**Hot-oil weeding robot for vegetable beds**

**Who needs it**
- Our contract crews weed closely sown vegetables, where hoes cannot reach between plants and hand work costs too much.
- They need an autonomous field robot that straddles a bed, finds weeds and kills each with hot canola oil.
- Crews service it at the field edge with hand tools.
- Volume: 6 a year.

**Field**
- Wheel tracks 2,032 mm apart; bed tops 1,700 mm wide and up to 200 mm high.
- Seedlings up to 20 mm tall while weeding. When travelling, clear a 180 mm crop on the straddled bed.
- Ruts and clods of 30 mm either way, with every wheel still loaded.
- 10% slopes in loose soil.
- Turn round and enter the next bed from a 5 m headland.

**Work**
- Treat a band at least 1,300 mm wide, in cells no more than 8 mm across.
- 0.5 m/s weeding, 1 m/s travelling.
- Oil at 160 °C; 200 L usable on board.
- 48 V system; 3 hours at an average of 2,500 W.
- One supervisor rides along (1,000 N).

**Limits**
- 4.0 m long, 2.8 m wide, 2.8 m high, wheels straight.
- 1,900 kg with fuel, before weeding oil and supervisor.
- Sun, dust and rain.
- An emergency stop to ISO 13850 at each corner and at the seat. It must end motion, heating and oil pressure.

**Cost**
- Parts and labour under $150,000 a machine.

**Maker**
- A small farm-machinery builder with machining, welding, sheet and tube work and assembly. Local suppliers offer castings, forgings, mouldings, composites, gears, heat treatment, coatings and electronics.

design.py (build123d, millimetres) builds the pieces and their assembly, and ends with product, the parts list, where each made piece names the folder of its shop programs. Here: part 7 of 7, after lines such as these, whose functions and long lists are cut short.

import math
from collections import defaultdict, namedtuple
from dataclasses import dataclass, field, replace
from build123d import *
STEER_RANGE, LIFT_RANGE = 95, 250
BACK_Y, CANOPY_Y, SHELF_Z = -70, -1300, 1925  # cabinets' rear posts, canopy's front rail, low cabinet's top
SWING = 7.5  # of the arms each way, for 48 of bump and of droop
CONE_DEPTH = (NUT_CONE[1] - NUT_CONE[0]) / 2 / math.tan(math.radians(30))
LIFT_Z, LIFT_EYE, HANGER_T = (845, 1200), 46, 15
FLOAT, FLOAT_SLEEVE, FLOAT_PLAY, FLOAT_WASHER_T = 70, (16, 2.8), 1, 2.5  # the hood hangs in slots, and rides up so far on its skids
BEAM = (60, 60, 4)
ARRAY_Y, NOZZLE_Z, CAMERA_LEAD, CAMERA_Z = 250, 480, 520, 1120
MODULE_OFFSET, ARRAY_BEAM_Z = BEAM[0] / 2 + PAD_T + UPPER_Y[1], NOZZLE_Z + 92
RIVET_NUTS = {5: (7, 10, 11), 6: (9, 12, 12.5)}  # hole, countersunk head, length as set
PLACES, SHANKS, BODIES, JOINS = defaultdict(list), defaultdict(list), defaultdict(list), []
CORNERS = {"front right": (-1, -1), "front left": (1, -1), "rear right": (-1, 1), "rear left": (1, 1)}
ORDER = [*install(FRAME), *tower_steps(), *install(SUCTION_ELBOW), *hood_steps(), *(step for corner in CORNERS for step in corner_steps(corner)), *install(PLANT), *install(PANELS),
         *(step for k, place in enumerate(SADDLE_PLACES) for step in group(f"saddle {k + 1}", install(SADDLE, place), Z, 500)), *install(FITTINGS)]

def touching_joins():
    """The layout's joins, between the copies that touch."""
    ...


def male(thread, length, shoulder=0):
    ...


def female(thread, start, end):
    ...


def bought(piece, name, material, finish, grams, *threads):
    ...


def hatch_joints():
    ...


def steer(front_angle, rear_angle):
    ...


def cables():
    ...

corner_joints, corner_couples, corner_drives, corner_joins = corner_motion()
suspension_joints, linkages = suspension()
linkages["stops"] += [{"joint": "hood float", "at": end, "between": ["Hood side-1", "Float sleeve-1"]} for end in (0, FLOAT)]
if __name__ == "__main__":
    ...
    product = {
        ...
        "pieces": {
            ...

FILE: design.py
            **bought("Seat", "high-back tractor seat with slide rails and hand rail", "vinyl, foam and steel", "#23282d plastic", 12500),
            **bought("Drive pendant", "hand pendant with joystick and enabling switch, 24 V", "PA6", "black plastic", 450),
            **bought("Fire extinguisher", "fire extinguisher 1 kg on its strap bracket", "steel", "white paint", 2100),
            **bought("Light bar", "LED light bar 870, 24 V 120 W, with end brackets", "aluminium", "#3b3836 paint", 2900),
            **bought("Display", "status display 24 V 8 W on a ball mount", "PC-ABS", "black plastic", 800),
            **bought("Tablet cradle", "operator's tablet in a powered cradle, 24 V 20 W, on a ball mount", "PC-ABS", "black plastic", 1300),
            **bought("Canopy junction box", "junction box with two glands, IP66", "PC", "white plastic", 300),
            **bought("Satellite antenna", "low-profile GNSS antenna", "ASA", "white plastic", 300),
            **bought("Rivet nut M5", "countersunk knurled rivet nut M5, hole 7, grip 1.5 to 4", "steel", "zinc steel", 1.8, female((5, 0.8), (0, 0, -5), (0, 0, -RIVET_NUTS[5][2]))),
            **bought("Rivet nut M6", "countersunk knurled rivet nut M6, hole 9, grip 1.5 to 4.5", "steel", "zinc steel", 3.6, female((6, 1), (0, 0, -6), (0, 0, -RIVET_NUTS[6][2]))),
            "Button screw M5x12": {"bought": "ISO7380 M5x12"},
            "Button screw M5x16": {"bought": "ISO7380 M5x16"},
            "Button screw M5x20": {"bought": "ISO7380 M5x20"},
            "Button screw M6x12": {"bought": "ISO7380 M6x12"},
            "Button screw M6x16": {"bought": "ISO7380 M6x16"},
            "Button screw M8x30": {"bought": "ISO7380 M8x30"},
            "Cap screw M3x6": {"bought": "ISO4762 M3x6"},
            "Cap screw M4x12": {"bought": "ISO4762 M4x12"},
            "Cap screw M4x40": {"bought": "ISO4762 M4x40"},
            "Cap screw M6x12": {"bought": "ISO4762 M6x12"},
            "Cap screw M6x16": {"bought": "ISO4762 M6x16"},
            "Cap screw M6x20": {"bought": "ISO4762 M6x20"},
            "Cap screw M6x25": {"bought": "ISO4762 M6x25"},
            "Cap screw M6x30": {"bought": "ISO4762 M6x30"},
            "Cap screw M6x70": {"bought": "ISO4762 M6x70"},
            "Cap screw M6x75": {"bought": "ISO4762 M6x75"},
            "Cap screw M6x85": {"bought": "ISO4762 M6x85"},
            "Cap screw M8x16": {"bought": "ISO4762 M8x16"},
            "Cap screw M8x20": {"bought": "ISO4762 M8x20"},
            "Cap screw M8x25": {"bought": "ISO4762 M8x25"},
            "Cap screw M8x30": {"bought": "ISO4762 M8x30"},
            "Cap screw M8x40": {"bought": "ISO4762 M8x40"},
            "Cap screw M8x60": {"bought": "ISO4762 M8x60"},
            "Cap screw M8x90": {"bought": "ISO4762 M8x90"},
            "Cap screw M8x150": {"bought": "ISO4762 M8x150"},
            "Cap screw M10x25": {"bought": "ISO4762 M10x25"},
            "Cap screw M10x30": {"bought": "ISO4762 M10x30"},
            "Cap screw M10x60": {"bought": "ISO4762 M10x60"},
            "Cap screw M10x70": {"bought": "ISO4762 M10x70"},
            "Cap screw M12x25": {"bought": "ISO4762 M12x25"},
            "Cap screw M12x35": {"bought": "ISO4762 M12x35"},
            "Cap screw M12x45": {"bought": "ISO4762 M12x45"},
            "Cap screw M12x55": {"bought": "ISO4762 M12x55"},
            "Cap screw M14x25": {"bought": "ISO4762 M14x25"},
            "Hex bolt M8x35": {"bought": "ISO4017 M8x35"},
            "Lock nut M5": {"bought": "ISO7040 M5"},
            "Lock nut M8": {"bought": "ISO7040 M8"},
            "Lock nut M10": {"bought": "ISO7040 M10"},
            "Lock nut M12": {"bought": "ISO7040 M12"},
            "Lock nut M16": {"bought": "ISO7040 M16"},
            "Set screw M6x8": {"bought": "ISO4026 M6x8"},
            "Set screw M12x12": {"bought": "ISO4026 M12x12"},
            **bought("Wheel nut M12", "open wheel nut M12, 60 degree cone, 21 across flats", "steel", "zinc steel", 26, female((12, 1.75), (0, 0, -CONE_DEPTH), (0, 0, 13))),
            **bought("Drive pin", "hardened dowel pin 12 m6 x 40, steel, ISO 8734", "steel", "ground steel", 35),
            **bought("Damper bolt", "shoulder screw 16 x 60, M12, ISO 7379, 12.9", "steel", "blackened steel", 140, male((12, 1.75), 14, 4)),
            **bought("Dowel 8x30", "hardened dowel pin 8 m6 x 30, steel, ISO 8734", "steel", "ground steel", 12),
            **bought("Dowel 10x30", "hardened dowel pin 10 m6 x 30, steel, ISO 8734", "steel", "ground steel", 18),
            **bought("Large washer M8", "large or penny washer ISO7093 M8, 24 x 2, zinc steel", "mild steel", "zinc steel", 6.2),
            **bought("Large washer M10", "large or penny washer ISO7093 M10, 30 x 2.5, zinc steel", "mild steel", "zinc steel", 12),
            **bought("Large washer M12", "large or penny washer ISO7093 M12, 37 x 3, zinc steel", "mild steel", "zinc steel", 22),
            **bought("Toothed washer M6", "serrated lock washer DIN 6798 A 6.4, stainless", "stainless steel", "steel", 0.4),
        },
        "bodies": {"frame": ["Corner post-1"], **BODIES},
        "joins": touching_joins() + corner_joins,
        "joints": [*suspension_joints, *corner_joints, *hatch_joints(),
                   {"name": "hood lift", "type": "slide", "on": "frame", "moves": "lift rods", "at": [0, BACK_Y, LIFT_Z[0]], "axis": [0, 0, 1], "range": [-LIFT_RANGE, 0]},
                   {"name": "hood float", "type": "slide", "on": "lift rods", "moves": "hood", "at": [0, BACK_Y, LIFT_Z[0]], "axis": [0, 0, 1], "range": [0, FLOAT],
                    "after": {"hood lift": -LIFT_RANGE}, "holds_by": "load"}],
        "couples": corner_couples,
        **linkages,
        "drives": [*corner_drives, {"joint": "hood lift", "by": ["Lift actuator-1", "Lift actuator rod-1"], "rated": 3000, "peak": 3000, "speed": 12, "brake": True}],  # the rating is that of both actuators, which run in step; one is named
        "rolls": {"along": [0, -1, 0], "wheels": [[f"{corner} wheel", f"Tyre-{n}"] for n, corner in enumerate(CORNERS, 1)]},
        "tools": [{"on": "Array beam-1", "at": [0, ARRAY_Y, ARRAY_BEAM_Z - BEAM[1] / 2], "payload_kg": 5}],  # the hood carries no load but its oil (2 kg) and mud
        "carries": [{"on": ["Seat-1"], "newtons": 1000}, {"on": ["Oil tank-1"], "newtons": 2250}],  # the supervisor, and a full tank
        # Rails
        #   120 V AC  generator, 32 A: one lead to the charger (14 A), one to the heater controller (8 x 250 W, 17 A), each with its earth core;
        #             from the heater controller's earth, a wire and tag to the frame, to the hood and to each heater block
        #   48 V DC   battery 200 Ah, fused 250 A, kept up by the charger (31 A, its 6 mm2 lead fused 40 A at the battery), through the isolator to the main contactor:
        #             the converter from a fused bar ahead of its contact, the eight controllers from fused bars behind it
        #             the coil's lead first closes the precharge relay, which fills the controllers' capacitors, and then the contact; a stop opens both
        #             each drive's controller limits its battery current to 36 A and each steering's to 15 A: with the converter's 34 A, 238 A at most;
        #             the motors' peak currents below are phase currents, at low speed
        #   24 V DC   converter, 62 A: valve boards 23 A with every valve open, pump 11 A, lifts 8 A, computers 7 A, lamps 10 A, burner, dump valve, fan, screens and radio 3 A
        #             three of its outputs pass the stop contactor: the hood (fused 35 A, 6 mm2), the lift drivers (10 A) and the dump valve (2 A)
        #             the hood's fuse box gives each valve board 5 A (it draws 2.9), each bed lamp 4 A (2.5) and the pressure sensor 1 A, all on cores of 0.75 mm2
        #   5 V DC    a regulator on each valve board, for its shift registers
        # Loads, their driver and their cable
        #   drive motor (36 A, 70 A peak), its brake and encoder, wheel encoder: its controller (100 A peak, brake output), hybrid cable 16, middle plug, leads through the kingpin
        #   steering motor (19 A, 45 A peak), its brake and encoder, steering encoder: its controller, hybrid cable 14, lower plug, leads in the box
        #   stop buttons and radio stop: each by a two-channel cable of its own to the safety relay, those of the boxes through the top plug. The relay has a lead each to the contactor's coil,
        #     the controllers' safe torque off, the stop contactor (which takes the power off valves and lift, and lets the dump valve open), the heater controller,
        #     the timing controller, the burner and the pump's starter
        #   232 valves: eight valve boards, three looms each; supply and data come from the stop contactor and the timing controller through the hood's fuse box, as for bed lamps and pressure sensor
        #     the valves' looms and the blocks' earth wires lie at the hot blocks: PTFE cores, the looms in a silicone sheath for 180 C
        #   cartridge heaters, each in series with its block's 170 C cut-out, and the probes: heater controller, through the hood's junction box
        #   burner: its gas valve opens only while flow switch, level switch and the pump starter's auxiliary contact are closed; the level switch stops the pump too
        #   cameras: vision computer, PoE; lift actuators: timing controller; pump: its control box; fan and canopy: fused outputs of the converter; antenna and pendant: radio case
        "cables": cables(),
        "tolerances": {"together": [["Box base", "Box side"], ["Leg plate", "Top plate"]]},
        "order": ORDER,
        "show": [
            {"move": {"hood lift": -LIFT_RANGE}, "seconds": 1.2},
            {"light": True, "seconds": 0.3},
            {"move": {"roll": 1080}, "seconds": 2, "steady": True},
            {"move": {"hood float": 40}, "seconds": 0.3},
            {"move": {"hood float": 0}, "seconds": 0.3},
            {"move": {"hood lift": 0}, "seconds": 1},
            {"move": {"front right suspension": SWING}, "seconds": 0.4},
            {"move": {"front right suspension": 0}, "seconds": 0.4},
            {"move": steer(30, -30), "seconds": 0.8},
            {"move": steer(STEER_RANGE, STEER_RANGE), "seconds": 1.2},
            {"move": steer(0, 0), "seconds": 1},
        ],
        "spec": {"grams": 1600000, "volts": 48, "watts": 2500, "run_hours": 3, "use": "vehicle, outdoor"},
    }
